**Background**

Builders of crop-spraying multirotors want a ready-made propulsion arm: tube, motor, speed controller, navigation lamp and folding propeller in one unit that they fit and plug in. We make such units under our own brand and sell them to those builders. The aircraft work in chemical mist and dust, are hosed down daily, and travel folded in a pickup.

**Goals**

- Peak thrust of 120 N at 54 V, drawing no more than 2,835 W. Rated thrust 5 kg.
- Supply of 12 to 14 lithium cells, 61 V at most. The controller must take 80 A briefly.
- Folding propeller of 23 inches (585 mm), anticlockwise seen from above. It must stay folded in any attitude, within a strip 120 mm wide.
- A white lamp that is seen from the outer end.
- Blades changed in the field with hand tools.

**Constraints**

- The arm is a round tube of 30 mm outside diameter. The rotor axis stands 412 mm from its inboard end, which the aircraft's folding joint fixes.
- The builder must be able to level the rotor by 5 degrees either way before fixing it for good.
- Power arrives by an XT90 connector, throttle and CAN by a five-way servo plug, both inside the tube's inboard end.
- Height at most 100 mm, so that folded arms stack. Mass at most 900 g with tube and leads.
- Air up to 45 °C. Electronics sealed against water jets (IPX6).
- 6,000 a year. This is a professional product in the middle of its market: cost matters, but after reliability.
- We have a general machine shop, presses, plastics and light-metal casting, electronics assembly and finishing, with the usual suppliers of standard parts.

**Design reasoning**

## What 120 N asks of the parts

The 585 mm disc has 0.269 m². Its ideal power at 120 N is 120^1.5 / √(2 × 1.225 × 0.269) = 1,620 W. I plan for 3.15 N m at 6,465 rpm, which is 2,132 W at the shaft and 75% of the permitted input. The propeller must then reach 76% of the ideal. That is ambitious for a moulded blade and needs the test bench.

- **Blade pull.** About 30 g of plastic, centred 140 mm from the shaft, gives 0.030 × 677² × 0.14 = 1.92 kN. With the metal in its root I design for 2 kN.
- **Arm.** At the inboard end 120 N × 0.412 m = 49 N m. A carbon tube of 30 × 27 mm sees 54 MPa.
- **Clamp.** At its middle 120 N × 67 mm = 8 N m. The thrust passes through the tube's axis, so it causes no roll.

## Where everything sits

| Choice | Alternative | Why it loses |
|---|---|---|
| Controller in a pod under the motor | In the fuselage | Three motor leads along the arm instead of two supply leads, and 19 W of transistor heat per arm in a closed body |
| Direct-drive outrunner | Geared inner-rotor motor | A gearbox to lubricate and seal against spray |
| Stator 62 × 15 mm | 50 mm across | Equal torque needs 15 × (62/50)² = 23 mm of iron; height grows to 95 mm and the slots get narrower |
| Blades folded side by side | One above the other | Needs hinges at two heights |

The tube enters the pod 38.5 mm and stops 48 mm short of the rotor axis, so it is 364 mm long.

## Torque from a flat motor

The air gap's shear stress is 3.15 / (2π × 0.031² × 0.015) = 35 kPa at peak and 15 kPa at the rated 1.4 N m. The first is for short bursts only.

There are 24 teeth and 28 magnets. Seven turns a tooth and eight coils in series, in delta, should give 180 rpm/V. That is 0.053 N m/A, so the peak asks 59 A. At 6,465 rpm the motor generates 36 V, which leaves 8 V for the winding's own drop on a drained 12-cell pack at 44 V.

The field in the core alternates at 6,465 / 60 × 14 = 1,508 Hz, so the core needs thin sheets that resist eddy currents. I use 43 electrical sheets of 0.35 mm, the thinnest that our suppliers stock. Iron loss is an estimated 40 W; 0.2 mm sheet would about halve it.

Two 10 × 19 × 5 bearings carry the rotor. The lower one sits under a shoulder and takes the thrust. The upper one floats on a 30 N wave washer. Torque goes from the magnets through ring and cap to the hub, so the shaft carries only thrust and side loads.

Seventeen vanes in the cap pump air out through its rim. Air enters through the base, which is open below so that water drains. The coils rely on varnish.

## Holding a blade that pulls 2 kN

A plain nylon root, about 17 mm wide and 5 mm thick on an 8 mm pin, has 2,000 / ((17 − 8) × 5) = 44 MPa beside the hole, and two to three times that at the hole's edge. This is too close to the strength of moist nylon. A 2 mm stainless eye therefore lies in the root. It sees 2,000 / (2 × 3.15 × 2) = 159 MPa, and again two to three times that at the hole's edge, which the fatigue test must cover. Nylon fills three holes in its tang; if those plugs carried everything, they would shear at 31 MPa.

The eye turns on an 8 mm sleeve, held at both ends by hub body and top plate. The pivot screw clamps plate and sleeve, so its tightness doesn't set the friction. A 40 N wave washer does: 0.2 × 40 N × 2 faces × 5.3 mm = 0.085 N m, against 0.032 N m from the blade's weight.

The pivots are 62 mm apart. Folded 91 degrees forward and 96 back, the blades lie about 8 mm apart; pivots closer than some 54 mm would make them touch.

Lift also bends the root. 60 N at 188 mm from the pivot is 11 N m, most of which the blade's pull cancels once it has risen about 3 degrees. This wants a fatigue test.

## Gripping the tube

The socket is slit on both sides and closed by four M3 screws. At 0.3 N m each gives about 500 N, so two jaws with friction of 0.3 hold 2 × 0.3 × 2,000 = 1.2 kN along the tube and 18 N m in roll when new. The nylon lugs creep, so the grip left after weeks of heat has to be measured. Bonding would be stronger, but the builder couldn't level the rotor. A hole on top guides the drill for the builder's final rivet; the drill needs a stop, as the leads lie below.

Flanged inserts pull against the lower lugs. Under the motor, steel limiters carry the screws' clamping through the 3 mm deck, because nylon would creep.

## Heat and water in the pod

Twelve 100 V transistors, at 1.6 W each, face down on a gap pad. Across 360 mm² of transistor top, 1.5 mm of pad at 6 W/mK costs 13 K. The finned cover passes the heat to the propeller's wash, and a rib on it cools the lamp board.

Gasket, grommets, O-rings and bonded lens close the bay. A membrane lets it breathe.

## Materials and processes

| Pieces | Material | Process, and what it asks |
|---|---|---|
| Mount | PA6-GF30 | Moulded; parted at the tube's axis, slides for socket and window; socket bored true |
| Blades | PA6-GF30 | Moulded over the eyes; parting follows the twist |
| Lens | PC | Moulded, 1° draft |
| Cover | Aluminium A380 | Die cast; tapered fins, pad seat milled |
| Motor base, rotor cap | Aluminium 6061-T6 | Turned, bearing or shaft seats in one chucking; then milled |
| Hub body, hub plate | Aluminium 6061-T6 | Forged with draft, then milled |
| Rotor ring | Mild steel S235 | Turned from tube; carries the flux |
| Shaft | Stainless 420 | Turned, hardened, ground |
| Sleeves, bearing spacer | Stainless 303 | Turned |
| Blade eyes | Stainless 301 | Stamped |
| Dust screen, thrust washer | Stainless 304 | Stamped |
| Stator sheets | M270-35A | Stamped, bonded |
| Coils | Copper | Wound |
| Three circuit boards | FR4 | Etched, assembled |
| Gasket, grommets | Silicone | Die cut; pressed |
| Friction washers | PET | Punched |

Tube, magnets, bearings, wave washers, inserts, limiters, pads, connectors, fuse and screws are bought.

## Leads, assembly and service

Two supply leads and one five-core lead pass a grommet and run inside the tube to their plugs. A cable tie on the grommet's tail keeps a pull off the solder.

Without a fuse, a short in the arm could start a fire. The red lead therefore has a slow 60 A fuse for 70 V, 15 mm behind the XT90 plug. It is bolted between two lugs, in a glue-lined sleeve that keeps it off the carbon, which conducts.

- **Short.** From 90 to 250 °C the lead's 2.08 mm² of copper takes (143 × 2.08)² = 88,000 A²s. I ask for a fuse that melts within 20,000. A large pack can drive 61 V / 25 mΩ = 2.4 kA; that the fuse breaks this is to be tested.
- **80 A.** This is 133% of the fuse's rating, which a slow fuse bears for a while. The copper warms by some 9 K a second, so the controller's software, which isn't in the model yet, must end 80 A after five seconds.

1. Build and balance the bell. Press the lower bearing into the base, bond on the stator, slide in the bell and fit the end screw.
2. Screw the motor to the mount from inside the pod.
3. Raise the tested controller onto two pegs, screw it fast and solder the three motor leads from below.
4. Fit the lamp board and close the cover with six screws.
5. Fit hub, blades and top plate, then the tube, the fuse and the plugs.

Two screws release the top plate and both blades. A motor change means unsoldering three leads, the price of having no connectors at 59 A.

## Check against the brief

| Target | Verdict |
|---|---|
| 120 N at 54 V within 2,835 W | To be tested |
| 5 kg rated | To be tested; 15 kPa in the air gap is moderate |
| 12 to 14 cells, 61 V | To be tested: the transistors stand 100 V, the fuse is made for 70 V, and full speed needs 36 V plus the winding's own drop |
| 80 A briefly | To be tested, with the fuse warm in its sleeve; the plug takes 90 A in short peaks |
| 585 mm, anticlockwise | Met: 2 × (31 + 261.5) mm, leading edges facing anticlockwise |
| Stays folded | Met when new and dry, by the sum above; vibration, wear and wet faces to be tested. Each 0.1 mm of extra gap costs the washer 20 N, so it may have to be stronger |
| Folded within 120 mm | Missed so far: the pair is 102 mm wide, but nothing locks the rotor, so the folded pair can swing round with it and out of the strip. Before release the tube must get a clip-on blade holder that keeps both blades along the arm, within the 100 mm of height; it stands in the propeller's path, so it must come off before flight and be too bright to overlook. Forced toward both stops, the blades touch |
| Lamp seen from the outer end | Placed there; brightness to be tested |
| Field blade change | Met: two screws, one hex key; renew the threadlocker |
| 30 mm tube, 412 mm to the axis | Met: 364 + 48 mm |
| 5 degrees of levelling | Met: the slack clamp turns freely |
| Specified plugs in the tube | Met: both fit the 27 mm bore, the XT90 ending 3 mm inside |
| Height 100 mm | Met: 87.4 mm over the pivot screws |
| Mass 900 g | To be weighed with the blade holder: 803 g without it, which leaves it 97 g |
| 45 °C air | To be tested: the sealed bay adds its own heat |
| IPX6 electronics | To be tested |
| Chemical mist, dust, daily hosing | Not shown: lens, nylon and varnish must be soaked in the usual sprays, and the motor run after dusting and hosing |
| Cost, 6,000 a year | Not costed; parts, tooling and hours at that volume have to be worked out |

The other weak spots are the stator's temperature in long climbs, a clamp that holds by friction alone until it is riveted, and a lasting fault of some 60 to 100 A, which can overheat the lead before the fuse opens. Before release the first needs a measured time limit at full thrust, and the second a warning not to fly unriveted. The third needs thicker supply leads, with holes and a grommet to suit, as a 60 A fuse may carry 60 A for good.

The model doesn't have the blade holder yet. Its grip on the tube, and slots that keep the blades apart, have to be worked out.

design.py (build123d, millimetres) builds the pieces and their assembly, and ends with product, the parts list, where each made piece names the folder of its shop programs. Its other words: bodies: what moves as one, the first standing still; joins: how the copies of a body hold; joints: a tree, each at 0 in the pose drawn; after: joints that move first; holds_by: the pair that keeps a setting, or hand, or load; flexible: thin and springy; stops: copies that meet at the end of a range; cables: drawn only; order: each copy with the way it comes from, and how far; show: about six seconds of the product at work; stands: false if it is held, hung or bolted down; mounted: what a wall, door or bench holds; part_of: the larger machine; in_place: wound, tied or threaded where it sits; carries: the load of its use; yearly: how many are made in a year; spec: the ratings, loads, sizes and flows of such a product; drives: what moves each axis; tools: tool points with their payload. Part 1 of 2:

FILE: design.py
"""Propulsion arm of a crop-spraying multirotor: 6215 outrunner, 80 A speed controller, lamp and 23 inch folding propeller on a 30 mm tube."""
import math
from functools import cache

from build123d import *


# X runs outward along the tube and Z up the shaft. Heights (_Z) count from the tube's axis.
AXIS_HEIGHT = 18
HUB_ANGLE, FOLD_A, FOLD_B = 28, 91, -96
M3_CLEAR, LEAD_IN = 3.4, 0.3
INSERT_D, INSERT_L, INSERT_HOLE_D, PIN_DRAFT = 4, 5, 4.02, 0.6  # brass heat-set insert M3: its core; the knurl, 4.6 across, melts into the wall
INSERT_FLANGE = (6, 0.6)  # the clamp's inserts pull against the underside of their lugs

# Tube and clamp
TUBE_D, TUBE_L = 30, 364
TUBE_WALL = 1.5
SOCKET_D, SOCKET_LEAD = 30.1, 0.5  # for a standard 30 mm carbon tube
MOUTH_X, SADDLE_END_X, SADDLE_R, BEAD_R, BEAD_W = -86.5, -46, 17.3, 18, 1.5
STOP_X = -48
CLAMP_HALF, FLANGE_Z, FLANK_R, FLANK_Y = 19.8, 4.5, 16.8, 11.8
SLIT_MOUTH, SLIT_END, SLIT_END_X = 2, 1.3, -49.5
HOOP_XS, HOOP_W = (-85.7, -76.5, -67.5, -60.5, -53.5, -46.5), 1.6
LUG_XS, LUG_Y, LUG_R, LUG_Z = (-81, -72), 21.8, 3.7, 6
RIVET_X, RIVET_D, RIVET_FACE_D = -61, 3.2, 6

# Pod
POD_R, FLARE, LEAN, SEAM_STEP = 38, 22.5, 19, 0.2
NOSE_X, NOSE_R, NOSE_HALF, NOSE_CORNER = 46, 80, 23.4, 5.5
SHOULDER_X, SHOULDER_Z, DECK_Z, SCOOP_Z, KEEL_Z = -37.5, 12, 9.5, 7, -12.4
SCOOP_XS, SCOOP_Y, EDGE_R, HOOP_CORNER = (-24.5, 21.5), 22.5, 0.8, 3.5
BROW = ((34, 9.5), (36, 11), (42, 8.3), (48, 3.2))  # radius, height: foot, crest, middle, edge
WAFFLE_XS, WAFFLE_YS, WAFFLE_CELL = (-44.4, -40.3), (-7.8, -2.6, 2.6, 7.8), (3, 4.1)
BOX_HALF, RIM_Z, WALL = 23, -1.8, 2.5
RIB_XS, RIB_W = (-24.5, -19, -12, -5, 2, 9, 16, 23, 30), 1.6
FOOT_X, FOOT_W, NOTCH_XS = -24.8, 3.2, (-41, -27.5)
LENS_W, LENS_H, LENS_Z = 34, 10.4, -6
LENS_T, WINDOW_W, WINDOW_H, WINDOW_Z = 1.2, 29, 4.4, -4.7
BAY_X, BAY_HALF, BAY_FRONT, CEILING_Z, LEDGE_Z, LEDGE_W = -44, 20, 41.7, 6.5, -9.2, 1.8
COVER_SCREWS = [(x, s * y) for x, y in ((-39.5, 16), (5.5, 22.5), (35, 16.8)) for s in (1, -1)]
BOSS_R, CORNER_CORE_D, CORNER_CORES = 4, 2.7, ((-43.8, 17.6, 6), (-39, 21.3, 1), (39.6, 18.4, 3))
LEAD_HOLE_D, LEAD_CIRCLE_R = 12, 2.6
PHASE_X, PHASE_PITCH, PHASE_SLOT = 26, 5.2, (16, 6)
LEAD_D, PHASE_D, LEAD_GRIP, GROMMET_SQUEEZE, GROMMET_LIP = 3.4, 2.8, 0.3, 0.35, 1.2
BARB, BARB_L, BARB_PLAY, TAIL_R, TAIL_L, TIE_R, TIE_W, TIE_T = 0.8, 1.2, 0.2, 5.4, 3, 5.1, 2.5, 1
LIMITER_BORE, LIMITER_D, LIMITER_FLANGE = 4.3, 6, (9, 0.8)  # the motor screws clamp steel, not nylon
O_RING_CORD, GLAND_D, GLAND_DEPTH = 1, 8.4, 0.75  # round each limiter

# Cover and electronics
VOLTS, FULL_AMPS = 54, 52.5
GASKET_T, GASKET_GAP, GASKET_HOLE_D, COVER_T = 1.5, 1.2, 5.4, 1.8
COVER_Z = LEDGE_Z - GASKET_GAP
FIN_X, FIN_PITCH, FINS, FIN_W, FIN_HALF, FIN_TIP_HALF, FIN_ROOT_R = -33, 5.3, 12, 1.7, 21, 13.5, 0.6
VENT_X, BREATHER_D, BREATHER_T = -38.5, 9, 0.3
PAD_X, PAD, PAD_CORNER, PAD_T, PAD_GAP, PAD_RECESS, PAD_PLAY = 1.65, (16, 35), 2, 2, 1.5, 0.3, 0.5
FET, FET_T, FET_XS, FET_PITCH = (6, 5), 0.8, (-2.5, 5.8), 5.8
LANES = [2 * k * FET_PITCH for k in (-1, 0, 1)]  # in each lies a half bridge of two pairs
POWER_T, CONTROL_T, LAMP_T = 1.6, 1.2, 1
SPACER_D, SPACER_L, SPACER_PIN, SPACER_HOLE_D = 5.1, 4, (3.5, 1.4), 3.7  # solder-in spacer M2.5
BOARD_POST_D, BOARD_INSERT_D, BOARD_INSERT_L = 6.5, 3.5, 4  # brass heat-set insert M2.5: its core; the knurl is 4 across
HEADER_WAYS, HEADER_PITCH, HEADER_PIN, HEADER_W, HEADER_H = 11, 1.27, 0.4, 3.4, 1.5
POWER_Z = COVER_Z - PAD_RECESS + PAD_GAP + FET_T
CONTROL_Z = POWER_Z + POWER_T + SPACER_L
CONTROL_TOP = CONTROL_Z + CONTROL_T
BOARD_HALF, POWER_XS, CONTROL_XS, CONTROL_TAB = 19.3, (-35.1, 30.5), (-12.5, 17.8), (-22.5, 13)  # the tab's end and width
BOARD_SCREWS = [(x, y) for x in (-9.2, 13.3) for y in (15.9, -15.9)]
PEGS, PEG_D, PEG_L, PEG_HOLE_D, POST_RIB_W = [(-9.2, -10.3), (13.3, 10.3)], 2, 3.2, 2.2, 3  # they locate the control board
BOARD_HOLE_D, WIRE_HOLE_D, HEADER_X, SUPPLY_PAD = 2.7, 3, -8.1, (-27, 2.9)
SIGNAL_X, SIGNAL_W = -19.5, 9.5  # JST GH, 5 ways
LAMP_SOCKET, LAMP_SOCKET_AT = (4.3, 4.2, 1.4), (27, 10.3)  # JST ACH, 2 ways
LAMP_X, LAMP_W, LAMP_H, LAMP_PADS = 35, 24, 7.4, (2.75, 2.2)
LAMP_RIB_T, LAMP_RIB_W, LAMP_RIB_H, LAMP_RIB_GAP, LAMP_RIB_DRAFT = 2.4, 18.4, 6.4, 0.7, 5  # a rib of the cover takes the lamp's heat
LAMP_PAD = (1.5, 16, 4.4)
XT90, XT90_PITCH, XT90_BEVEL, SERVO_PLUG_T = (21, 22.6, 10.9), 11, 2.5, 2.6
FUSE, FUSE_GAP, FUSE_LEAN = (66, 14, 11), 15, 45  # with its bolted lugs, in a shrink sleeve; it leans clear of the other leads

# Motor
ROTOR_D, RING_Z, RING_H = 70, 21.5, 18
RING_BORE = 67
STATOR_D, STACK, STATOR_Z = 62, 15, 22
SHEET_T, TEETH, TOOTH_W, YOKE_R, STATOR_BORE, SHOE_X, SHOE_W = 0.35, 24, 3, 21.3, 38, 29.9, 6
SHEETS = round(STACK / SHEET_T)
CORE_H = SHEETS * SHEET_T  # whole sheets, the nearest to the nominal stack
WIRE_D, TURNS, WIRE_PITCH, COIL_X, COIL_R = 1, 7, 1.12, 22, 2.15
CORE_COAT_T, CORE_COAT_R = 0.1, 20.7  # epoxy between core and wire
WINDING, JUMPER_RS, JUMPER_Z, JUMPER_BEND = "AabBCcaABbcC" * 2, (24, 25.7, 27.4), 18.6, 6  # phase of each tooth; small letters carry the current the other way
POLES, MAGNET_W, MAGNET_T, NOTCH_W = 28, 5.5, 2.1, 5.7
BEARING_D, SHAFT_D, BEARING_W, INNER_RING_D = 19, 10, 5, 12.9  # sealed ball bearing 6800, clearance C3
MOTOR_CIRCLE_D, BASE_FOOT_D, BASE_FOOT_H, COLUMN_D, BASE_H = 30, 40, 2.5, 23, 29.5
BASE_RIM_D, BASE_RIM = 68, (6.5, 8.2)
LOWER_SEAT, BEARING_SHOULDER_D, BASE_WAIST_D, BASE_THREAD = 10, 16.5, 41, 8
SPOKES, SPOKE_W, VENT_RS, WEB_W, DUCT_RS = 8, 3, (21.5, 32.6), 9.5, (11.7, 17.5)
INLET_W, INLET_H, INLET_RS = 9, 6, (15, 24.5)  # air enters and water leaves each duct through the foot
KEY_D, KEY_L, KEY_R, KEY_ANGLE = 2, 6, 18.7, 90
SCREEN_T, SCREEN_H, SCREEN_Z, SCREEN_HOLE_D, SCREEN_HOLES, SCREEN_ROWS = 0.3, 4.7, 16.3, 0.8, 90, (1.85, 3.25)
SCREEN_R, SCREEN_ARC = BASE_RIM_D / 2 + 0.03, 359.5
CAP_Z = RING_Z + RING_H
CAP_RIM_H, CAP_CROWN_H, CAP_H, CAP_PAD_D = 7, 8.9, 9.5, 32
VANES, VANE_W, VANE_ANGLE, FAN = 17, 1.2, 7, (0.8, 5.8)
SPIGOT_L, SPIGOT_BORE, CAP_HUB_D, SKIRT_BORE, SKIRT_L, CAP_NOSE_D, CAP_NOSE_L = 4, 64.6, 28, 24.2, 1.7, 12.4, 0.5
PASSAGE_CORNER, SLOTTER_D, SLOTTER_IN, SLOTTER_OUT = 2.6, 8, (30.7, 0.95), (36.6, 2.2)  # the windows' flanks are hollow
PRESS, SLIP = 0.03, 0.04  # interference of the pressed seats, play of the located ones
BEARING_SEAT_D, FLOATING_SEAT_D, CAP_BORE = BEARING_D - 0.02, BEARING_D + 0.01, SHAFT_D - 0.02  # N7, H7 and R7
JOURNAL_D, LOWER_JOURNAL_D = SHAFT_D + 0.005, SHAFT_D - 0.008  # k5 for cap and upper bearing; g5 for the lower bearing, which is clamped
PRELOAD_WASHER, PRELOAD_GAP = (16.2, 18.7, 0.35, 3), 0.8  # bore, outside, strip, waves; under the upper outer ring
BEARING_SPACER = (SHAFT_D + 0.05, 12.5)  # bore, outside
PUTTY_W, PUTTY_H = 1.6, 5
COLLAR_D, COLLAR_H, PILOT_D, PILOT_H, RELIEF_D, RELIEF_W = 13, 1.5, 6, 3, 9.4, 1.5
SHAFT_SHORT, RETAINER_T, RETAINER_D, RETAINER_BORE, SHAFT_THREAD = 0.4, 1.5, 12.8, 4.2, 10
BEARING_ZS = (DECK_Z + LOWER_SEAT - BEARING_W, DECK_Z + BASE_H - BEARING_W)
BEARING_SPACER_L = BEARING_ZS[1] - BEARING_ZS[0] - BEARING_W
SHAFT_Z = BEARING_ZS[0] + SHAFT_SHORT
JOURNAL_STEP = BEARING_ZS[1] - SHAFT_Z - 0.5
SHAFT_L = CAP_Z + CAP_H - COLLAR_H - 0.1 - SHAFT_Z

# Propeller
PROP_D, PIVOT_X, HUB_CIRCLE_D = 585, 31, 20
SPARE_CIRCLE_D, SPARE_THREAD = 23, 4  # two more M3 holes in the cap, for other hubs
HUB_Z = CAP_Z + CAP_H
HUB_H, HUB_SEAT, HUB_STEP_X, HUB_LOBE_R, HUB_END_R = 9, 7.5, 20.3, 6.7, 6.8
HUB_HOLE_D, HUB_COUNTERBORE_D, HUB_COUNTERBORE = 3.2, 6, 4
HUB_PLAN = ((8, 13), (14, 10.6), (20, 9.7), (36.7, 7.8))
POST_XS, POST_HALF, POST_BLEND_R = (17.4, 20.4), 8.8, 4.5
FORGE_DRAFT = 3
FOLD_STOPS = (-98.5, 93)  # from the flight position, where a blade's neck meets its post
ROOT_R, ROOT_T, FRICTION_D, FRICTION_T = 9, 5, 13, 0.5
WAVE_WASHER, WAVE_GAP = (8.2, 13, 0.5, 2), 0.7  # bore, outside, strip, waves
WAVE_BITE = 0.1  # a wave washer is drawn this far into each face that it presses
HUB_GAP = WAVE_GAP + ROOT_T + 2 * FRICTION_T
PLATE_Z = HUB_Z + HUB_SEAT + HUB_GAP
PLATE_T, PLATE_SLOT = 4, (22.6, 4)
PLATE_FOOT = ((12.5, 4.2), (19, 9.2), (35, 6.4), (37.5, 4))
PLATE_TOP = ((13, 3.8), (19, 6.6), (34.6, 4.6), (36.2, 3))
SLEEVE_D, SLEEVE_IN_BODY, SLEEVE_IN_PLATE, SLEEVE_EDGE = 8, 2, 2, 0.2
SLEEVE_L = SLEEVE_IN_BODY + HUB_GAP + SLEEVE_IN_PLATE  # the screw seats on the sleeve; the wave washer sets the friction
SLEEVE_BORE, FRICTION_BORE, PLATE_HOLE_D = 4.1, 8.2, 4.2
# At 6,465 rpm a blade pulls 2 kN. A steel eye in its root takes this to the sleeve, at 160 MPa beside the hole; the nylon is keyed through its tang.
EYE_R, EYE_T, EYE_BORE, ROOT_HOLE_D = 7.2, 2, 8.1, 9
TANG, TANG_HOLES = ((4.5, 5.6), (14, 5.2), (27.5, 3.6)), ((10.5, 4.4), (17.5, 3.6), (23.5, 3))  # distance from the pivot, and half width or diameter
BLADE_L = PROP_D / 2 - PIVOT_X
TRAILING_T = 0.8
TONGUE = ((0, 14, -ROOT_T / 2, ROOT_T / 2), (14, 13, -ROOT_T / 2, ROOT_T / 2), (33, 7, -1.9, 2.5), (36, 3, -1, 1))  # distance from the pivot, width, bottom, top
# Blade sections: distance from the pivot, leading edge y, z, trailing edge y, z, thickness, camber
BLADE_NECK = ((-1, 8.1, 0.2, -8, -0.5, 3.6, 0), (10, 10.6, 0.6, -9.4, -1.6, 3.8, 0.2), (18, 12, 1, -11.4, -3.2, 4, 0.5), (26, 12.9, 1.3, -15, -5.2, 4.2, 0.9), (31, 13.4, 1.4, -19, -6.9, 4.3, 1.2))
BLADE_SPAN = ((40, 14.3, 1.6, -30.7, -11.2, 4.3, 2), (105, 14.3, 1.6, -25.6, -7.9, 3.7, 1.8), (175, 13.6, 1.6, -19, -4.3, 2.9, 1.4), (243, 12.5, 1.6, -12.2, -1.6, 2.1, 1))
BLADE_TIP = ((248, 11.4, 1.6, -11.6, -1.4, 2, 0.9), (257, 7.4, 1.4, -10.7, -1.1, 1.6, 0.6), (BLADE_L, 4.8, 1.2, -6.5, -0.2, 1.2, 0.3))


def polar(r, angle):
    return r * math.cos(math.radians(angle)), r * math.sin(math.radians(angle))


def tan(angle):
    return math.tan(math.radians(angle))


def both_sides(half):
    """An outline, anticlockwise, from its half at +y, which is given with x rising."""
    return [(x, -y) for x, y in half] + list(half[::-1])


def turned(profile):
    """A body of revolution about Z from its corners (radius, z)."""
    with BuildPart() as body:
        with BuildSketch(Plane.XZ):
            Polygon(*profile, align=None)
        revolve(axis=Axis.Z)
    return body.part


def pins(places, d, z0, z1, draft=0.0):
    """Round bodies from z0, where they are d across, to z1."""
    with BuildPart() as body:
        with BuildSketch(Plane.XY.offset(z0)):
            with Locations(*places):
                Circle(d / 2)
        extrude(amount=z1 - z0, taper=draft)
    return body.part


def wedge(xs, ys, z0, z1, draft=1.0):
    """A block from z0 to z1 whose sides lean in toward z1."""
    with BuildPart() as body:
        for z in (z0, z1):
            lean = 2 * abs(z - z0) * tan(draft)
            with BuildSketch(Plane.XY.offset(z)):
                with Locations((sum(xs) / 2, sum(ys) / 2)):
                    Rectangle(abs(xs[1] - xs[0]) - lean, abs(ys[1] - ys[0]) - lean)
        loft(ruled=True)
    return body.part


def barrel(r, x0, x1):
    """A cylinder on the tube's axis."""
    with BuildPart() as body:
        with BuildSketch(Plane.YZ.offset(x0)):
            Circle(r)
        extrude(amount=x1 - x0)
    return body.part


ON_BASE = (Align.CENTER, Align.CENTER, Align.MIN)
LUGS = [(x, s * LUG_Y) for s in (-1, 1) for x in LUG_XS]
MOTOR_SCREWS = [polar(MOTOR_CIRCLE_D / 2, 90 * k) for k in range(4)]
HUB_SCREWS = [polar(HUB_CIRCLE_D / 2, 45 + 90 * k) for k in range(4)]
SPARE_HOLES = [(0, s * SPARE_CIRCLE_D / 2) for s in (1, -1)]


# ---------------------------------------------------------------- mount

def pod_plan(inset, z):
    """The mount from above: clamp, flare, round pod and nose."""
    r, clamp, nose, front = POD_R - inset, CLAMP_HALF - inset, NOSE_HALF - inset, NOSE_R - inset
    touch = polar(r, 90 + FLARE)
    neck = (touch[0] - (touch[1] - clamp) / tan(FLARE), clamp)
    cheek = (math.sqrt(r * r - nose * nose), nose)
    corner = (NOSE_X - NOSE_R + math.sqrt(front * front - nose * nose), nose)
    with BuildSketch(Plane.XY.offset(z)) as plan:
        with BuildLine():
            Polyline((MOUTH_X, clamp), neck, touch)
            ThreePointArc(touch, (0, r), cheek)
            Line(cheek, corner)
            mirror(about=Plane.XZ)
            ThreePointArc(corner, (NOSE_X - inset, 0), (corner[0], -nose))
            Line((MOUTH_X, -clamp), (MOUTH_X, clamp))
        make_face()
        for (x, y), radius in ((neck, 12 + inset), (cheek, 6 + inset), (corner, max(NOSE_CORNER - inset, 1))):
            fillet([v for v in plan.vertices() if math.hypot(v.X - x, abs(v.Y) - y) < 0.01], radius)
    return plan.sketch


def bay_plan(grow, z):
    """The controller's bay from below."""
    with BuildSketch(Plane.XY.offset(z)) as plan:
        Polygon(*both_sides([(BAY_X - grow, BAY_HALF - 2 + grow * 2 / 3), (BAY_X + 5 - grow / 5, BAY_HALF + grow), (NOSE_X, BAY_HALF + grow)]), align=None)
        with Locations(Location((NOSE_X - NOSE_R, 0), 180)):
            Circle(NOSE_R - NOSE_X + BAY_FRONT + grow, mode=Mode.INTERSECT)
        fillet(plan.vertices(), 2.5 + grow)
    return plan.sketch


def leaning_body(wall, z0, z1):
    """The pod's leaning flanks between two heights, less a wall."""
    with BuildPart() as body:
        loft([pod_plan(SEAM_STEP + wall + z * tan(LEAN), z) for z in (z0, z1)], ruled=True)
    return body.part


def over_brow(drop):
    """All that lies above the sloping brow of the nose."""
    crest, middle, edge = [(r, z - drop) for r, z in BROW[1:]]
    with BuildPart() as body:
        with BuildSketch(Plane.XZ.rotated((0, 0, -50))):
            with BuildLine():
                ThreePointArc(crest, middle, edge)
                Polyline(edge, (edge[0] + 3, edge[1] - 2.8), (edge[0] + 3, 20), (crest[0], 20), crest)
            make_face()
        revolve(axis=Axis.Z, revolution_arc=100)
    return body.part


@cache
def mount_skin():
    with BuildPart() as deck:
        add(leaning_body(0, 0, SHOULDER_Z))
        add(over_brow(0), mode=Mode.SUBTRACT)
        add(turned([(0, DECK_Z), BROW[0], BROW[1], (BROW[1][0] + 2, SHOULDER_Z + 0.5), (0, SHOULDER_Z + 0.5)]), mode=Mode.SUBTRACT)
        add(wedge((SHOULDER_X + 1, 29), (-40, 40), DECK_Z, SHOULDER_Z + 1, -20), mode=Mode.SUBTRACT)
        # a scoop on each side lets air under the motor
        with BuildSketch(Plane.XY.offset(SCOOP_Z)):
            with Locations(*[(sum(SCOOP_XS) / 2, s * (SCOOP_Y + 12)) for s in (1, -1)]):
                RectangleRounded(SCOOP_XS[1] - SCOOP_XS[0] - 2, 24, 4)
        extrude(amount=3, taper=-45, mode=Mode.SUBTRACT)
        flanks = [f for f in deck.faces() if f.normal_at().Z < 0.5 and f.bounding_box().min.Z < 0.1 and f.center().X > MOUTH_X + 1]
        rim = [e for f in flanks for e in f.edges() if min(v.Z for v in e.vertices()) > 1]
        fillet(rim, EDGE_R)
    with BuildPart() as keel:
        loft([pod_plan(0, 0), pod_plan(0.3, KEEL_Z)], ruled=True)
        add(wedge((SADDLE_END_X - 1.4, NOSE_X + 2), (-40, 40), 0, KEEL_Z), mode=Mode.INTERSECT)
        # the bulge slopes in to the box, except at the feet
        for x0, x1 in ((SADDLE_END_X, FOOT_X - FOOT_W / 2), (FOOT_X + FOOT_W / 2, RIB_XS[-1] - 2)):
            for s in (1, -1):
                with BuildPart(mode=Mode.SUBTRACT):
                    with BuildSketch(Plane.YZ.offset(x0 - 1)):
                        Polygon(*[(s * y, z) for y, z in ((BOX_HALF - 0.8, KEEL_Z - 1), (POD_R + 1, KEEL_Z - 1), (POD_R + 1, RIM_Z - 0.4))][::s], align=None)
                    extrude(amount=x1 - x0 + 2)
                    add(wedge((x0 - 0.2, x1 + 0.2), (-45, 45), KEEL_Z - 1, 0), mode=Mode.INTERSECT)
        # the rim is notched between clamp and feet
        add(wedge(NOTCH_XS, (-45, 45), KEEL_Z, COVER_Z - 0.2, 15), mode=Mode.SUBTRACT)
    with BuildPart() as jaw:
        loft([pod_plan(0.05, 0), pod_plan(SEAM_STEP + SHOULDER_Z * tan(LEAN), -SHOULDER_Z)], ruled=True)
        add(wedge((MOUTH_X - 2, SADDLE_END_X), (-40, 40), 0, KEEL_Z), mode=Mode.INTERSECT)
    with BuildPart() as socket:
        add(barrel(SADDLE_R, MOUTH_X, SHOULDER_X + 1))
        with BuildSketch(Plane.XZ):
            Polygon((SADDLE_END_X - 0.4, -20), (0, -20), (0, 20), (SHOULDER_X - 0.6, 20), (SHOULDER_X, 0), (SADDLE_END_X, 0), align=None)
        extrude(amount=20, both=True, mode=Mode.SUBTRACT)
        add(barrel(BEAD_R, MOUTH_X, MOUTH_X + BEAD_W))
    with BuildPart() as skin:
        add([deck.part, keel.part, jaw.part, socket.part])
        # five pockets between hoop ribs on each flank, above and below the slit
        with BuildPart(mode=Mode.SUBTRACT):
            for x0, x1 in zip(HOOP_XS, HOOP_XS[1:]):
                add(wedge((x0 + HOOP_W / 2, x1 - HOOP_W / 2), (FLANK_Y, 30), FLANGE_Z, 20, -1))
            mirror(about=Plane.XZ)
            mirror(about=Plane.XY)
            add(barrel(FLANK_R, MOUTH_X, 0), mode=Mode.SUBTRACT)
        # the ribs' corners are rounded
        with BuildSketch(Plane.YZ.offset(MOUTH_X), mode=Mode.PRIVATE) as corners:
            Rectangle(2 * CLAMP_HALF - 2, 2 * SHOULDER_Z + 1)
            with BuildSketch(mode=Mode.SUBTRACT) as hoop:
                Trapezoid(2 * CLAMP_HALF + 0.6, SHOULDER_Z + 0.4, 90 - LEAN, align=(Align.CENTER, Align.MIN))
                fillet(hoop.vertices().group_by(Axis.Y)[-1], HOOP_CORNER)
                mirror(about=Plane.XZ)
            Circle(BEAD_R + 0.1, mode=Mode.SUBTRACT)
        extrude(corners.sketch, amount=HOOP_XS[-2] + HOOP_W - MOUTH_X, dir=(1, 0, 0), mode=Mode.SUBTRACT)
        # lugs, and the high rib between them
        with BuildPart():
            with BuildSketch():
                with Locations(*[(x, 0) for x in LUG_XS]):
                    SlotCenterToCenter(2 * LUG_Y, 2 * LUG_R, rotation=90)
            extrude(amount=LUG_Z, taper=1)
            with BuildPart():
                with BuildSketch(Plane.YZ.offset(HOOP_XS[1])) as rib:
                    Trapezoid(2 * LUG_Y + 4, SHOULDER_Z + 0.3, 90 - LEAN, align=(Align.CENTER, Align.MIN))
                    fillet(rib.vertices().group_by(Axis.Y)[-1], 7)
                extrude(amount=HOOP_W, both=True)
                add(wedge((HOOP_XS[1] - 1, HOOP_XS[1] + 1), (-30, 30), 0, 15), mode=Mode.INTERSECT)
            mirror(about=Plane.XY)
        # the socket's closed end is cored into a waffle
        for x in WAFFLE_XS:
            for y in WAFFLE_YS:
                w, h = WAFFLE_CELL
                add(wedge((x - w / 2, x + w / 2), (y - h / 2, y + h / 2), BEAD_R, SHOULDER_Z - 0.8), mode=Mode.SUBTRACT)
    return skin.part


@cache
def mount_hollows():
    """What is open from below: the bay, its rebate, the pockets between the ribs and the holes for the inserts."""
    with BuildPart() as bay:
        loft([bay_plan(0, LEDGE_Z), bay_plan(-0.3, DECK_Z)], ruled=True)
        with BuildPart(mode=Mode.INTERSECT):
            add(leaning_body(WALL, LEDGE_Z - 1, SHOULDER_Z - 3))
            add(wedge((SHOULDER_X - 1, NOSE_X), (-40, 40), CEILING_Z, SHOULDER_Z, -20), mode=Mode.SUBTRACT)
            add(over_brow(3.2), mode=Mode.SUBTRACT)
        add(pins(COVER_SCREWS, 2 * BOSS_R, LEDGE_Z, DECK_Z, -0.7), mode=Mode.SUBTRACT)
        add(pins(BOARD_SCREWS, BOARD_POST_D, CONTROL_TOP, DECK_Z, -0.7), mode=Mode.SUBTRACT)
        # ribs tie the boards' posts to the walls; two run on inward and carry a pointed peg
        for x, y in BOARD_SCREWS:
            start = next((v - math.copysign(POST_RIB_W / 2, v) for u, v in PEGS if u == x and v * y > 0), y)
            add(wedge((x - POST_RIB_W / 2, x + POST_RIB_W / 2), (start, math.copysign(BOX_HALF, y)), CONTROL_TOP, DECK_Z, -0.7), mode=Mode.SUBTRACT)
        add(pins(PEGS, PEG_D, CONTROL_TOP, CONTROL_Z, PIN_DRAFT), mode=Mode.SUBTRACT)
        add(pins(PEGS, PEG_D - 2 * CONTROL_T * tan(PIN_DRAFT), CONTROL_Z, CONTROL_TOP - PEG_L, 15), mode=Mode.SUBTRACT)
        add(pins(BOARD_SCREWS, BOARD_INSERT_D, CONTROL_TOP, CEILING_Z, PIN_DRAFT))
        for s in (1, -1):
            # the corner bosses join the walls fully; grooves take the lamp board
            for wall, (x, y) in ((BAY_X - 1, COVER_SCREWS[0]), (NOSE_X, COVER_SCREWS[4])):
                add(wedge((wall, x - math.copysign(BOSS_R - 0.7, x)), (s * (y - 1.8), s * BOX_HALF), LEDGE_Z, DECK_Z, -0.7), mode=Mode.SUBTRACT)
            add(wedge((LAMP_X - 1.4, LAMP_X + LAMP_T + 1.4), (s * (LAMP_W / 2 - 1.2), s * BAY_HALF), LEDGE_Z, DECK_Z, -0.7), mode=Mode.SUBTRACT)
        add(wedge((LAMP_X - 0.2, LAMP_X + LAMP_T + 0.2), (-LAMP_W / 2 - 0.25, LAMP_W / 2 + 0.25), LEDGE_Z, WINDOW_Z + LAMP_H / 2, 0.6))
    with BuildPart() as pockets:
        for x0, x1 in (*zip(RIB_XS, RIB_XS[1:]), (FOOT_X - 9.5, FOOT_X - 1.6)):
            add(wedge((x0 + RIB_W / 2 - 0.1, x1 - RIB_W / 2 + 0.1), (BOX_HALF - 0.1, 45), KEEL_Z - 1, SCOOP_Z - WALL, 0.7))
        with BuildPart(mode=Mode.INTERSECT):
            loft([pod_plan(WALL - 0.2, KEEL_Z - 2), pod_plan(WALL, 0), pod_plan(WALL + SCOOP_Z * tan(LEAN), SCOOP_Z)], ruled=True)
            add(wedge((FOOT_X - 12, RIB_XS[-2] + 2.5), (0, 50), KEEL_Z - 2, SCOOP_Z), mode=Mode.INTERSECT)
            add(wedge((FOOT_X, NOSE_X), (0, 50), KEEL_Z - 2, RIM_Z))
        mirror(about=Plane.XZ)
    with BuildPart() as hollows:
        add([bay.part, pockets.part])
        loft([bay_plan(LEDGE_W, LEDGE_Z), bay_plan(LEDGE_W + 0.2, -20)], ruled=True)
        add(pins(COVER_SCREWS[2:4], 2 * BOSS_R, LEDGE_Z, DECK_Z, -0.7), mode=Mode.SUBTRACT)
        add(pins(COVER_SCREWS[2:4], 2 * BOSS_R + 3, LEDGE_Z, -20, -1))
        for pair, roof in enumerate((SHOULDER_Z, SCOOP_Z, DECK_Z - 1.5)):
            add(pins(COVER_SCREWS[2 * pair:2 * pair + 2], INSERT_HOLE_D, LEDGE_Z, roof - WALL, PIN_DRAFT))
        for x, y, roof in CORNER_CORES:
            add(pins([(x, y), (x, -y)], CORNER_CORE_D, KEEL_Z, roof, PIN_DRAFT))
        add(pins(LUGS, INSERT_HOLE_D, -LUG_Z, 0, PIN_DRAFT))
    return hollows.part


def mount_top_holes():
    """Holes for clamp screws and limiters, O-ring glands, the slot for the phase leads, and the hole through which the aircraft's builder drills and rivets the tube."""
    with BuildPart() as holes:
        add(pins(LUGS, M3_CLEAR, 0, LUG_Z))
        add(pins([(RIVET_X, 0)], RIVET_D, SOCKET_D / 2 - 2, BEAD_R))
        add(pins([(RIVET_X, 0)], RIVET_FACE_D, SADDLE_R - 0.35, BEAD_R))
        add(pins(MOTOR_SCREWS, LIMITER_D, CEILING_Z, DECK_Z))
        add(pins(MOTOR_SCREWS, GLAND_D, DECK_Z - GLAND_DEPTH, DECK_Z))
        with BuildSketch(Plane.XY.offset(CEILING_Z)):
            with Locations((PHASE_X, 0)):
                SlotOverall(*PHASE_SLOT, rotation=90)
        extrude(amount=DECK_Z - CEILING_Z)
    return holes.part


def mount_socket(d, draft=0.0):
    """The tube's bore, the two slits and the hole for the leads."""
    with BuildPart() as room:
        with BuildSketch(Plane.YZ.offset(MOUTH_X)):
            Circle(d / 2)
        extrude(amount=STOP_X - MOUTH_X, taper=draft)
        add(barrel(LEAD_HOLE_D / 2, STOP_X, BAY_X + 1))
        with BuildSketch(Plane.XZ):
            with BuildLine():
                Polyline((SLIT_END_X, SLIT_END / 2), (MOUTH_X, SLIT_MOUTH / 2), (MOUTH_X, -SLIT_MOUTH / 2), (SLIT_END_X, -SLIT_END / 2))
                ThreePointArc((SLIT_END_X, -SLIT_END / 2), (SLIT_END_X + SLIT_END / 2, 0), (SLIT_END_X, SLIT_END / 2))
            make_face()
        extrude(amount=LUG_Y + LUG_R + 2, both=True)
    return room.part


def lens_body(play, front):
    """The lens with its plug, from the bay out to x = front at its middle."""
    with BuildPart() as body:
        for w, h, z, corner, back in ((LENS_W, LENS_H, LENS_Z, 1.5, NOSE_X - LENS_T), (WINDOW_W, WINDOW_H, WINDOW_Z, 1.2, NOSE_X - 3 if play else BAY_FRONT - 1)):
            with BuildPart():
                with BuildSketch(Plane.YZ.offset(NOSE_X + 2)):
                    with Locations((0, z)):
                        RectangleRounded(w - 2 * play, h - 2 * play, corner)
                extrude(amount=-10, taper=1)
                add(pins([(NOSE_X - NOSE_R, 0)], 2 * (NOSE_R - NOSE_X + back), -20, 20), mode=Mode.SUBTRACT)
        add(pins([(NOSE_X - NOSE_R, 0)], 2 * (NOSE_R - NOSE_X + front), -20, 20), mode=Mode.INTERSECT)
    return body.part


def mount_moulding(socket):
    with BuildPart() as mount:
        add(mount_skin())
        # a low ring centres the motor
        add(turned([(BEARING_D / 2 - 1.7, DECK_Z), (BEARING_D / 2 - 0.15, DECK_Z), (BEARING_D / 2 - 0.4, DECK_Z + 1.5), (BEARING_D / 2 - 1.5, DECK_Z + 1.5)]))
        for room in (mount_hollows(), mount_top_holes(), socket, lens_body(0, NOSE_X + 4)):
            add(room, mode=Mode.SUBTRACT)
    return mount.part


def make_mount():
    with BuildPart() as mount:
        add(mount_moulding(mount_socket(SOCKET_D)))
        with BuildSketch(Plane.YZ.offset(MOUTH_X)):
            Circle(SOCKET_D / 2 + SOCKET_LEAD)
        extrude(amount=1, taper=45, mode=Mode.SUBTRACT)
    return mount.part


def make_lens():
    with BuildPart() as lens:
        add(lens_body(0.1, NOSE_X))
    return lens.part


def make_arm_tube():
    with BuildPart() as tube:
        with BuildSketch(Plane.YZ):
            Circle(TUBE_D / 2)
            Circle(TUBE_D / 2 - TUBE_WALL, mode=Mode.SUBTRACT)
        extrude(amount=-TUBE_L)
    return tube.part


# ---------------------------------------------------------------- cover and electronics

def cover_casting():
    """The cover's inner face is z = 0."""
    tip = -AXIS_HEIGHT - COVER_Z
    with BuildPart() as cover:
        loft([bay_plan(LEDGE_W - 0.2, 0), bay_plan(LEDGE_W - 0.3, -COVER_T)], ruled=True)
        add(pins(COVER_SCREWS[2:4], 2 * BOSS_R, 0, -COVER_T, 3))
        with BuildPart():
            with BuildSketch(Plane.XZ) as comb:
                with Locations(*[(FIN_X + k * FIN_PITCH, -COVER_T) for k in range(FINS)]):
                    Trapezoid(FIN_W, -COVER_T - tip, 88, rotation=180, align=ON_BASE[1:])
                    Rectangle(FIN_PITCH + 1, COVER_T / 2, align=ON_BASE[1:])
                fillet(comb.vertices().group_by(Axis.Y)[1].sort_by(Axis.X)[1:-1], FIN_ROOT_R)
            extrude(amount=FIN_HALF + 1, both=True)
            add(wedge((BAY_X, NOSE_X), (-FIN_HALF, FIN_HALF), 0, tip - 1, 2), mode=Mode.INTERSECT)
            with BuildSketch(Plane.YZ):
                Polygon((-FIN_TIP_HALF, tip), (FIN_TIP_HALF, tip), (FIN_TIP_HALF - tip / tan(30), 0), (-FIN_TIP_HALF + tip / tan(30), 0), align=None)
            extrude(amount=50, both=True, mode=Mode.INTERSECT)
            add(pins(COVER_SCREWS[2:4], 2 * BOSS_R + 1, -COVER_T, tip, -3), mode=Mode.SUBTRACT)
        add(pins(COVER_SCREWS, GASKET_HOLE_D - 0.2, 0, GASKET_GAP, 5))  # collars limit the gasket's squeeze
        # a rib stands behind the lamp board
        with BuildSketch():
            with Locations((LAMP_X - LAMP_RIB_GAP - LAMP_RIB_T / 2, 0)):
                SlotOverall(LAMP_RIB_W, LAMP_RIB_T, rotation=90)
        extrude(amount=LAMP_RIB_H, taper=LAMP_RIB_DRAFT)
        fillet(cover.edges(Select.LAST).group_by(Axis.Z)[0], FIN_ROOT_R)
    return cover.part


def pad_seat():
    with BuildSketch() as plan:
        with Locations((PAD_X, 0)):
            RectangleRounded(PAD[0] + 2 * PAD_PLAY, PAD[1] + 2 * PAD_PLAY, PAD_CORNER + PAD_PLAY)
    return plan.sketch


def make_cover():
    with BuildPart() as cover:
        add(cover_casting())
        add(pins([*COVER_SCREWS, (VENT_X, 0)], M3_CLEAR, -COVER_T, GASKET_GAP), mode=Mode.SUBTRACT)
        extrude(pad_seat(), amount=-PAD_RECESS, mode=Mode.SUBTRACT)
    return cover.part


def make_cover_gasket():
    with BuildPart() as gasket:
        with BuildSketch():
            add(bay_plan(LEDGE_W - 0.25, 0))
            add(bay_plan(0.05, 0), mode=Mode.SUBTRACT)
            with Locations(*COVER_SCREWS):
                Circle(BOSS_R)
            with BuildSketch():
                with Locations(*[(x + math.copysign(BOSS_R, x) / 2, y + math.copysign(BOSS_R, y) / 2) for x, y in COVER_SCREWS if abs(y) < BAY_HALF]):
                    RectangleRounded(3 * BOSS_R + 0.2, 3 * BOSS_R + 0.2, BOSS_R)
                add(bay_plan(LEDGE_W / 2, 0), mode=Mode.INTERSECT)
            with Locations(*COVER_SCREWS):
                Circle(GASKET_HOLE_D / 2, mode=Mode.SUBTRACT)
        extrude(amount=GASKET_T)
    return gasket.part


def make_thermal_pad():
    with BuildPart() as pad:
        with BuildSketch():
            RectangleRounded(*PAD, PAD_CORNER)
        extrude(amount=PAD_T)
    return pad.part


def make_lamp_pad():
    """It is stuck on the rib's leaning face; its film side slides up the lamp board's back as the cover closes, and the rib wedges it tight."""
    with BuildPart() as pad:
        Box(*LAMP_PAD, align=(Align.MIN, Align.CENTER, Align.MAX))
    return pad.part


LEAD_HOLES = [polar(LEAD_CIRCLE_R, angle) for angle in (-30, 210, 90)]  # red, black, signal
PHASE_HOLES = [(0, k * PHASE_PITCH) for k in (-1, 0, 1)]


def make_lead_grommet():
    """A flange outside the wall; inside it a barb, and a tail for the cable tie."""
    r, barb, grip = LEAD_HOLE_D / 2 + GROMMET_SQUEEZE, LEAD_HOLE_D / 2 + BARB, BAY_X - STOP_X + BARB_PLAY
    with BuildPart() as grommet:
        add(turned([(0, -GROMMET_LIP), (r + GROMMET_LIP, -GROMMET_LIP), (r + GROMMET_LIP, 0), (r, 0), (r, grip), (barb, grip), (barb, grip + LEAD_IN),
                    (barb - BARB_L + LEAD_IN, grip + BARB_L), (TAIL_R, grip + BARB_L), (TAIL_R, grip + BARB_L + TAIL_L), (0, grip + BARB_L + TAIL_L)]))
        with Locations(*LEAD_HOLES):
            Hole((LEAD_D - LEAD_GRIP) / 2)
    return grommet.part


def make_phase_grommet():
    length, width = (v + 2 * GROMMET_SQUEEZE for v in PHASE_SLOT)
    grip = DECK_Z - CEILING_Z + BARB_PLAY
    with BuildPart() as grommet:
        with BuildSketch():
            SlotOverall(length, width, rotation=90)
        extrude(amount=-grip)
        with BuildSketch(Plane.XY.offset(-grip)):
            SlotOverall(*(v + 2 * BARB for v in PHASE_SLOT), rotation=90)
        extrude(amount=-BARB_L)
        chamfer(grommet.edges().group_by(Axis.Z)[0], BARB_L - LEAD_IN)
        with BuildSketch():
            SlotOverall(length + GROMMET_LIP, width + GROMMET_LIP, rotation=90)
        extrude(amount=GROMMET_LIP)
        with Locations(*PHASE_HOLES):
            Hole((PHASE_D - LEAD_GRIP) / 2)
    return grommet.part


def board_plan(xs, tab=None):
    """A board is notched for the cover's two middle bosses."""
    with BuildSketch() as plan:
        with Locations((sum(xs) / 2, 0)):
            Rectangle(xs[1] - xs[0], 2 * BOARD_HALF)
        if tab:
            with Locations((tab[0], 0)):
                Rectangle(-tab[0], tab[1], align=(Align.MIN, Align.CENTER))
        fillet(plan.vertices(), 1.5)
        with Locations(*COVER_SCREWS[2:4]):
            Circle(BOSS_R + 0.6, mode=Mode.SUBTRACT)
    return plan.sketch


def make_power_board():
    with BuildPart() as board:
        extrude(board_plan(POWER_XS), amount=POWER_T)
        with Locations(*BOARD_SCREWS):
            Hole(SPACER_HOLE_D / 2)
        with Locations(*[(SUPPLY_PAD[0], s * SUPPLY_PAD[1]) for s in (1, -1)], *[(PHASE_X, y) for _, y in PHASE_HOLES]):
            Hole(WIRE_HOLE_D / 2)
    return board.part


def make_control_board():
    with BuildPart() as board:
        extrude(board_plan(CONTROL_XS, CONTROL_TAB), amount=CONTROL_T)
        with Locations(*BOARD_SCREWS):
            Hole(BOARD_HOLE_D / 2)
        with Locations(*PEGS):
            Hole(PEG_HOLE_D / 2)
    return board.part


def make_lamp_board():
    with BuildPart() as board:
        with BuildSketch():
            RectangleRounded(LAMP_W, LAMP_H, 0.5)
        extrude(amount=LAMP_T)
    return board.part


# ---------------------------------------------------------------- motor

def sectors(radii, count, web, first, corner):
    """The openings of a ring between straight webs."""
    with BuildSketch() as plan:
        with Locations(Rot(0, 0, first)):
            Circle(radii[1])
            Circle(radii[0], mode=Mode.SUBTRACT)
        with PolarLocations(0, count, first):
            Rectangle(radii[1] + 1, web, align=(Align.MIN, Align.CENTER), mode=Mode.SUBTRACT)
        fillet(plan.vertices(), corner)
    return plan.sketch


def base_vents():
    return sectors(VENT_RS, SPOKES, SPOKE_W, 180 / SPOKES, 2.7)


def base_ducts():
    return sectors(DUCT_RS, 4, WEB_W, 0, 2.7)


def make_motor_base():
    shoulder, seat_r, lower_r, upper_r, c = STATOR_Z - DECK_Z, (STATOR_BORE - SLIP) / 2, BEARING_SEAT_D / 2, FLOATING_SEAT_D / 2, LEAD_IN
    top, floor = shoulder + STACK, BASE_H - BEARING_W - PRELOAD_GAP
    with BuildPart() as base:
        add(turned([(lower_r + c, 0), (BASE_FOOT_D / 2, 0), (BASE_FOOT_D / 2, BASE_FOOT_H), (BASE_RIM_D / 2, BASE_RIM[0]), (BASE_RIM_D / 2, BASE_RIM[1]),
                    (BASE_WAIST_D / 2, BASE_RIM[1]), (BASE_WAIST_D / 2, shoulder), (seat_r, shoulder), (seat_r, top - c), (seat_r - c, top),
                    (COLUMN_D / 2, top), (COLUMN_D / 2, BASE_H), (upper_r + c, BASE_H), (upper_r, BASE_H - c), (upper_r, floor),
                    (BEARING_SHOULDER_D / 2, floor), (BEARING_SHOULDER_D / 2, LOWER_SEAT), (lower_r, LOWER_SEAT), (lower_r, c)]))
        extrude(base_vents(), amount=BASE_H, mode=Mode.SUBTRACT)
        extrude(base_ducts(), amount=BASE_H, mode=Mode.SUBTRACT)
        with BuildSketch():
            with PolarLocations(sum(INLET_RS) / 2, 4, 45):
                Rectangle(INLET_RS[1] - INLET_RS[0], INLET_W)
        extrude(amount=INLET_H, mode=Mode.SUBTRACT)
        add(pins(MOTOR_SCREWS, 4, 0, BASE_THREAD), mode=Mode.SUBTRACT)
        add(pins(MOTOR_SCREWS, 3.3, 0, BASE_THREAD + 2), mode=Mode.SUBTRACT)
        add(pins([polar(KEY_R, KEY_ANGLE)], KEY_D, top - KEY_L, top), mode=Mode.SUBTRACT)
    return base.part


def screen_holes():
    """Angle and height of each hole, in two staggered rows."""
    return [((k + 0.7 + row / 2) * 360 / SCREEN_HOLES, z) for row, z in enumerate(SCREEN_ROWS) for k in range(SCREEN_HOLES - 1)]


def make_dust_screen():
    with BuildPart() as screen:
        with BuildSketch(Plane.XZ):
            with Locations((SCREEN_R, 0)):
                Rectangle(SCREEN_T, SCREEN_H, align=Align.MIN)
        revolve(axis=Axis.Z, revolution_arc=SCREEN_ARC)
        with Locations(*[Rot(0, 0, angle) * Pos(SCREEN_R, 0, z) * Rot(0, 90, 0) for angle, z in screen_holes()]):
            Cylinder(SCREEN_HOLE_D / 2, 2, mode=Mode.SUBTRACT)
    return screen.part


def fan_passage():
    """The room between two vanes, about +X."""
    half = 180 / VANES
    apex = VANE_W / 2 / math.sin(math.radians(half))
    with BuildSketch() as plan:
        Polygon((apex, 0), (apex + 40, -40 * tan(half)), (apex + 40, 40 * tan(half)), align=None)
        with Locations(Rot(0, 0, 180)):
            Circle(SPIGOT_BORE / 2, mode=Mode.INTERSECT)
        fillet(plan.vertices(), PASSAGE_CORNER)
    return plan.sketch


def make_rotor_cap():
    """z = 0 is the shoulder that seats on the rotor ring."""
    r, spigot, bore, c = ROTOR_D / 2, (RING_BORE + 2 * PRESS) / 2, CAP_BORE / 2, LEAD_IN
    with BuildSketch() as window:
        add(fan_passage())
        for x, half in (SLOTTER_IN, SLOTTER_OUT):
            with Locations((x, 0)):
                SlotCenterToCenter(2 * half, SLOTTER_D, rotation=90)
    with BuildPart() as cap:
        add(turned([(bore, -CAP_NOSE_L), (CAP_NOSE_D / 2, -CAP_NOSE_L), (CAP_NOSE_D / 2, FAN[0]), (SKIRT_BORE / 2, FAN[0]), (SKIRT_BORE / 2, -SKIRT_L),
                    (CAP_HUB_D / 2, -SKIRT_L), (CAP_HUB_D / 2, FAN[0]), (SPIGOT_BORE / 2, FAN[0]), (SPIGOT_BORE / 2, -SPIGOT_L), (spigot - c, -SPIGOT_L),
                    (spigot, c - SPIGOT_L), (spigot, 0), (r, 0), (r, CAP_RIM_H - c), (r - c, CAP_RIM_H), (CAP_PAD_D / 2 + 1, CAP_CROWN_H), (CAP_PAD_D / 2, CAP_H),
                    (COLLAR_D / 2 + 0.1, CAP_H), (COLLAR_D / 2 + 0.1, CAP_H - COLLAR_H - 0.1), (bore + c, CAP_H - COLLAR_H - 0.1), (bore, CAP_H - COLLAR_H - 0.1 - c)]))
        with BuildSketch(Plane.XY.offset(FAN[0])):
            with PolarLocations(0, VANES, VANE_ANGLE + 180 / VANES):
                add(window.sketch)
        extrude(amount=FAN[1] - FAN[0], mode=Mode.SUBTRACT)
        # notches in the spigot space the magnets
        with BuildSketch(Plane.XY.offset(STATOR_Z + STACK - CAP_Z)):
            with PolarLocations(RING_BORE / 2, POLES):
                Rectangle(5, NOTCH_W)
        extrude(amount=-SPIGOT_L, mode=Mode.SUBTRACT)
        add(pins(HUB_SCREWS, 3, FAN[0], CAP_H), mode=Mode.SUBTRACT)
        add(pins(SPARE_HOLES, 3, CAP_H - SPARE_THREAD, CAP_H), mode=Mode.SUBTRACT)
        add(pins(SPARE_HOLES, 2.5, CAP_H - SPARE_THREAD - 1.5, CAP_H), mode=Mode.SUBTRACT)
    return cap.part


def make_rotor_ring():
    with BuildPart() as ring:
        with BuildSketch():
            Circle(ROTOR_D / 2)
            Circle(RING_BORE / 2, mode=Mode.SUBTRACT)
        extrude(amount=RING_H)
        chamfer(ring.edges().filter_by(GeomType.CIRCLE), LEAD_IN)
    return ring.part


def make_stator_sheet():
    with BuildPart() as sheet:
        with BuildSketch():
            Circle(YOKE_R)
            with PolarLocations(0, TEETH):
                Polygon(*both_sides([(YOKE_R - 1, TOOTH_W / 2), (SHOE_X, TOOTH_W / 2), (SHOE_X, SHOE_W / 2), (STATOR_D / 2 + 1, SHOE_W / 2)]), align=None)
            with Locations(Rot(0, 0, 180 / TEETH)):
                Circle(STATOR_D / 2, mode=Mode.INTERSECT)
            Circle(STATOR_BORE / 2, mode=Mode.SUBTRACT)
            with Locations(polar(KEY_R, KEY_ANGLE)):
                Circle(KEY_D / 2 + 0.02, mode=Mode.SUBTRACT)
        extrude(amount=SHEET_T)
    return sheet.part

def make_core_coat():
    """It lines the slots and covers the teeth's ends; bore, seat and pole faces stay bare."""
    t = CORE_COAT_T
    with BuildPart() as coat:
        with BuildSketch(Plane.XY.offset(-t)):
            Circle(YOKE_R + t)
            with PolarLocations(0, TEETH):
                Polygon(*both_sides([(YOKE_R - 1, TOOTH_W / 2 + t), (SHOE_X - t, TOOTH_W / 2 + t), (SHOE_X - t, SHOE_W / 2 - t), (SHOE_X + 0.5, SHOE_W / 2 - t)]), align=None)
            Circle(CORE_COAT_R, mode=Mode.SUBTRACT)
        extrude(amount=CORE_H + 2 * t)
        extrude(make_stator_sheet().faces().sort_by(Axis.Z)[0], amount=CORE_H, dir=(0, 0, 1), mode=Mode.SUBTRACT)
    return coat.part


def coil_legs():
    """Where the wire passes along the tooth's two flanks, from the yoke outward."""
    return [Vector(COIL_X + k * WIRE_PITCH / 2, COIL_R * (-1) ** k) for k in range(2 * TURNS)]


def make_coil():
    """Seven turns round the tooth at +X; the stack stands on z = 0."""
    legs, up = coil_legs(), Vector(0, 0, 1)
    with BuildPart() as coil:
        with BuildLine():
            for k, leg in enumerate(legs):
                start, end = (0, CORE_H)[::(-1) ** k]
                Line(leg + up * start, leg + up * end)
                for after in legs[k + 1:k + 2]:
                    TangentArc(leg + up * end, after + up * end, tangent=up * (-1) ** k)
        with BuildSketch():
            with Locations(legs[0]):
                Circle(WIRE_D / 2)
        sweep()
    return coil.part


def make_magnet():
    with BuildPart() as magnet:
        with BuildSketch():
            with Locations(Rot(0, 0, 180)):
                Circle(RING_BORE / 2 - 0.03)
                Circle(RING_BORE / 2 - 0.03 - MAGNET_T, mode=Mode.SUBTRACT)
            Rectangle(ROTOR_D, MAGNET_W, align=(Align.MIN, Align.CENTER), mode=Mode.INTERSECT)
        extrude(amount=STACK)
    return magnet.part


def make_balance_putty():
    """A dab in the gap between two magnets; its size and place are the balancing machine's"""
    with BuildPart() as putty:
        with BuildSketch():
            with Locations(Rot(0, 0, 180)):
                Circle(RING_BORE / 2)
                Circle(RING_BORE / 2 - MAGNET_T + 0.2, mode=Mode.SUBTRACT)
            Rectangle(ROTOR_D, PUTTY_W, align=(Align.MIN, Align.CENTER), mode=Mode.INTERSECT)
        extrude(amount=PUTTY_H)
    return putty.part


def make_shaft():
    """z = 0 is the lower end; the collar holds the cap down against the thrust."""
    low, r, relief, pilot, top, c = LOWER_JOURNAL_D / 2, JOURNAL_D / 2, RELIEF_D / 2, (PILOT_D - SLIP) / 2, SHAFT_L + COLLAR_H, LEAD_IN
    with BuildPart() as shaft:
        add(turned([(0, 0), (low - c, 0), (low, c), (low, JOURNAL_STEP - 1), (r, JOURNAL_STEP),
                    (r, SHAFT_L - RELIEF_W), (relief, SHAFT_L - RELIEF_W), (relief, SHAFT_L), (COLLAR_D / 2, SHAFT_L), (COLLAR_D / 2, top), (pilot, top),
                    (pilot, top + PILOT_H - c), (pilot - c, top + PILOT_H), (0, top + PILOT_H)]))
        add(turned([(0, 0), (2, 0), (2, SHAFT_THREAD), (1.65, SHAFT_THREAD), (1.65, SHAFT_THREAD + 2), (0, SHAFT_THREAD + 2.6)]), mode=Mode.SUBTRACT)
    return shaft.part


def make_ring(bore, outside, height, edge=0.0):
    """A washer, spacer, sleeve or bearing ring, standing on z = 0."""
    with BuildPart() as ring:
        with BuildSketch():
            Circle(outside / 2)
            Circle(bore / 2, mode=Mode.SUBTRACT)
        extrude(amount=height)
        if edge:
            chamfer(ring.edges().filter_by(GeomType.CIRCLE).group_by(SortBy.RADIUS)[-1], edge)
    return ring.part


def make_bearing_spacer():
    """The shaft's screw clamps it between the two inner rings."""
    return make_ring(*BEARING_SPACER, BEARING_SPACER_L)


def make_thrust_washer():
    return make_ring(RETAINER_BORE, RETAINER_D, RETAINER_T)


# ---------------------------------------------------------------- propeller

def hub_recesses(stock=0.0):
    """A recess under each flank of the hub body."""
    with BuildPart() as room:
        with BuildSketch(Plane.XY.offset(-stock)):
            with Locations((0, 14), (0, -14)):
                RectangleRounded(9, 8, 1.5)
        extrude(amount=4.8 + stock, taper=5)
    return room.part


def hub_forging(stock=0.0):
    """Stock lies on the underside and the posts."""
    with BuildPart() as hub:
        with BuildSketch(Plane.XY.offset(-stock)) as plan:
            Polygon(*both_sides([(-x, y) for x, y in HUB_PLAN[::-1]] + list(HUB_PLAN)), align=None)
            fillet([v for v in plan.vertices() if abs(v.X) > PIVOT_X], HUB_END_R)
            with PolarLocations(HUB_CIRCLE_D / 2, 4, 45), Locations(Rot(0, 0, 180)):
                Circle(HUB_LOBE_R)
        extrude(amount=HUB_H + stock, taper=FORGE_DRAFT)
        with BuildSketch(Plane.XY.offset(HUB_H)):
            with GridLocations(sum(POST_XS), 0, 2, 1):
                RectangleRounded(POST_XS[1] - POST_XS[0], 2 * POST_HALF, 1)
        extrude(amount=HUB_SEAT + HUB_GAP - HUB_H + stock, taper=FORGE_DRAFT)
        # the top sweeps up into each post
        with BuildPart():
            with BuildSketch(Plane.XZ):
                foot = POST_XS[0] + POST_BLEND_R * tan(FORGE_DRAFT)
                with Locations((foot - POST_BLEND_R, HUB_H)):
                    Rectangle(POST_BLEND_R + 1, POST_BLEND_R, align=Align.MIN)
                with Locations((foot - POST_BLEND_R, HUB_H + POST_BLEND_R)):
                    Circle(POST_BLEND_R, mode=Mode.SUBTRACT)
                mirror(about=Plane.YZ)
            extrude(amount=POST_HALF, both=True)
            add(wedge((-PIVOT_X, PIVOT_X), (-POST_HALF, POST_HALF), HUB_H, HUB_H + POST_BLEND_R, FORGE_DRAFT), mode=Mode.INTERSECT)
        # a sloping scoop in each flank
        for s in (1, -1):
            with Locations(Pos(0, s * 13, HUB_H + 4) * Rot(90 - s * 17, 0, 0)):
                Cylinder(6.3, 24, mode=Mode.SUBTRACT)
        add(hub_recesses(stock), mode=Mode.SUBTRACT)
    return hub.part


PIVOTS = [(PIVOT_X, 0), (-PIVOT_X, 0)]


def make_hub_body():
    with BuildPart() as hub:
        add(hub_forging())
        with Locations((0, 0, HUB_SEAT)), PolarLocations(HUB_STEP_X, 2):
            Box(20, 30, 10, align=(Align.MIN, Align.CENTER, Align.MIN), mode=Mode.SUBTRACT)
        with Locations(*[(x, y, HUB_SEAT) for x, y in PIVOTS]):
            CounterBoreHole(2, SLEEVE_D / 2, SLEEVE_IN_BODY)
        with Locations(*[(x, y, HUB_H) for x, y in HUB_SCREWS]):
            CounterBoreHole(HUB_HOLE_D / 2, HUB_COUNTERBORE_D / 2, HUB_COUNTERBORE)
        Hole(PILOT_D / 2)
    return hub.part


def plate_plan(half, z, inset=0.0):
    with BuildSketch(Plane.XY.offset(z)) as plan:
        half = [(x - inset * (x > PIVOT_X), y - inset) for x, y in half]
        Polygon(*both_sides([(-x, y) for x, y in half[::-1]] + half), align=None)
        fillet(plan.vertices(), 2)
    return plan.sketch


def plate_forging(stock=0.0):
    with BuildPart() as plate:
        loft([plate_plan(PLATE_FOOT, -stock), plate_plan(PLATE_FOOT, PLATE_T / 2, 0.2), plate_plan(PLATE_TOP, PLATE_T)], ruled=True)
        with BuildSketch(Plane.XY.offset(PLATE_T)) as pockets:
            Polygon(*both_sides([(14.6, 3), (18.5, 5), (25.8, 4)]), align=None)
            fillet(pockets.vertices(), 1.6)
            mirror(about=Plane.YZ)
        extrude(amount=-2.2, taper=5, mode=Mode.SUBTRACT)
    return plate.part


def make_hub_plate():
    with BuildPart() as plate:
        add(plate_forging())
        add(pins(PIVOTS, PLATE_HOLE_D, 0, PLATE_T), mode=Mode.SUBTRACT)
        add(pins(PIVOTS, SLEEVE_D, 0, SLEEVE_IN_PLATE), mode=Mode.SUBTRACT)
        with BuildSketch():
            SlotOverall(*PLATE_SLOT)
        extrude(amount=PLATE_T, mode=Mode.SUBTRACT)
    return plate.part


def make_pivot_sleeve():
    return make_ring(SLEEVE_BORE, SLEEVE_D - SLIP, SLEEVE_L, SLEEVE_EDGE)


def make_friction_washer():
    return make_ring(FRICTION_BORE, FRICTION_D, FRICTION_T)


def aerofoil(x, y0, z0, y1, z1, thick, camber):
    """A four-digit aerofoil with a blunt trailing edge."""
    def point(u, side):
        form = 5 * (0.2969 * math.sqrt(u) - 0.126 * u - 0.3516 * u ** 2 + 0.2843 * u ** 3 - 0.1036 * u ** 4)
        half = (thick - 0.4 * TRAILING_T) * form + u * TRAILING_T / 2
        return x, y0 + (y1 - y0) * u, z0 + (z1 - z0) * u + 4 * camber * u * (1 - u) + side * half
    steps = range(-10, 11)
    points = [point((k / 10) ** 2, 1 if k < 0 else -1) for k in steps]
    return Wire([Edge.make_spline([Vector(p) for p in points], parameters=list(steps)), Edge.make_line(points[-1], points[0])])


def blade_root():
    """The root, and the tongue that runs out from it."""
    with BuildPart() as root:
        for z in (-ROOT_T / 2, 0, ROOT_T / 2):
            r = ROOT_R - abs(z) * tan(3)
            with BuildSketch(Plane.XY.offset(z)) as plan:
                Polygon(*both_sides([(-r, 0.58 * r), (0, 1.03 * r), (r, 0.58 * r)]), align=None)
                fillet([v for v in plan.vertices() if abs(v.X) < 1], r)
                fillet([v for v in plan.vertices() if abs(v.X) > r - 1], r / 3)
        loft(ruled=True)
        for x, w, z0, z1 in TONGUE:
            with BuildSketch(Plane.YZ.offset(x)):
                Polygon((-w / 2 + 0.6, z0), (w / 2 - 0.6, z0), (w / 2, 0), (w / 2 - 0.6, z1), (-w / 2 + 0.6, z1), (-w / 2, -0.7), align=None)
        loft(ruled=True)
    return root.part


def blade_lofts():
    """Neck, heel, span and clipped tip."""
    stretches = ((BLADE_NECK, False), ((BLADE_NECK[-1], BLADE_SPAN[0]), True), (BLADE_SPAN, False), ((BLADE_SPAN[-1], *BLADE_TIP), True))
    return [Solid.make_loft([aerofoil(*row) for row in rows], ruled) for rows, ruled in stretches]
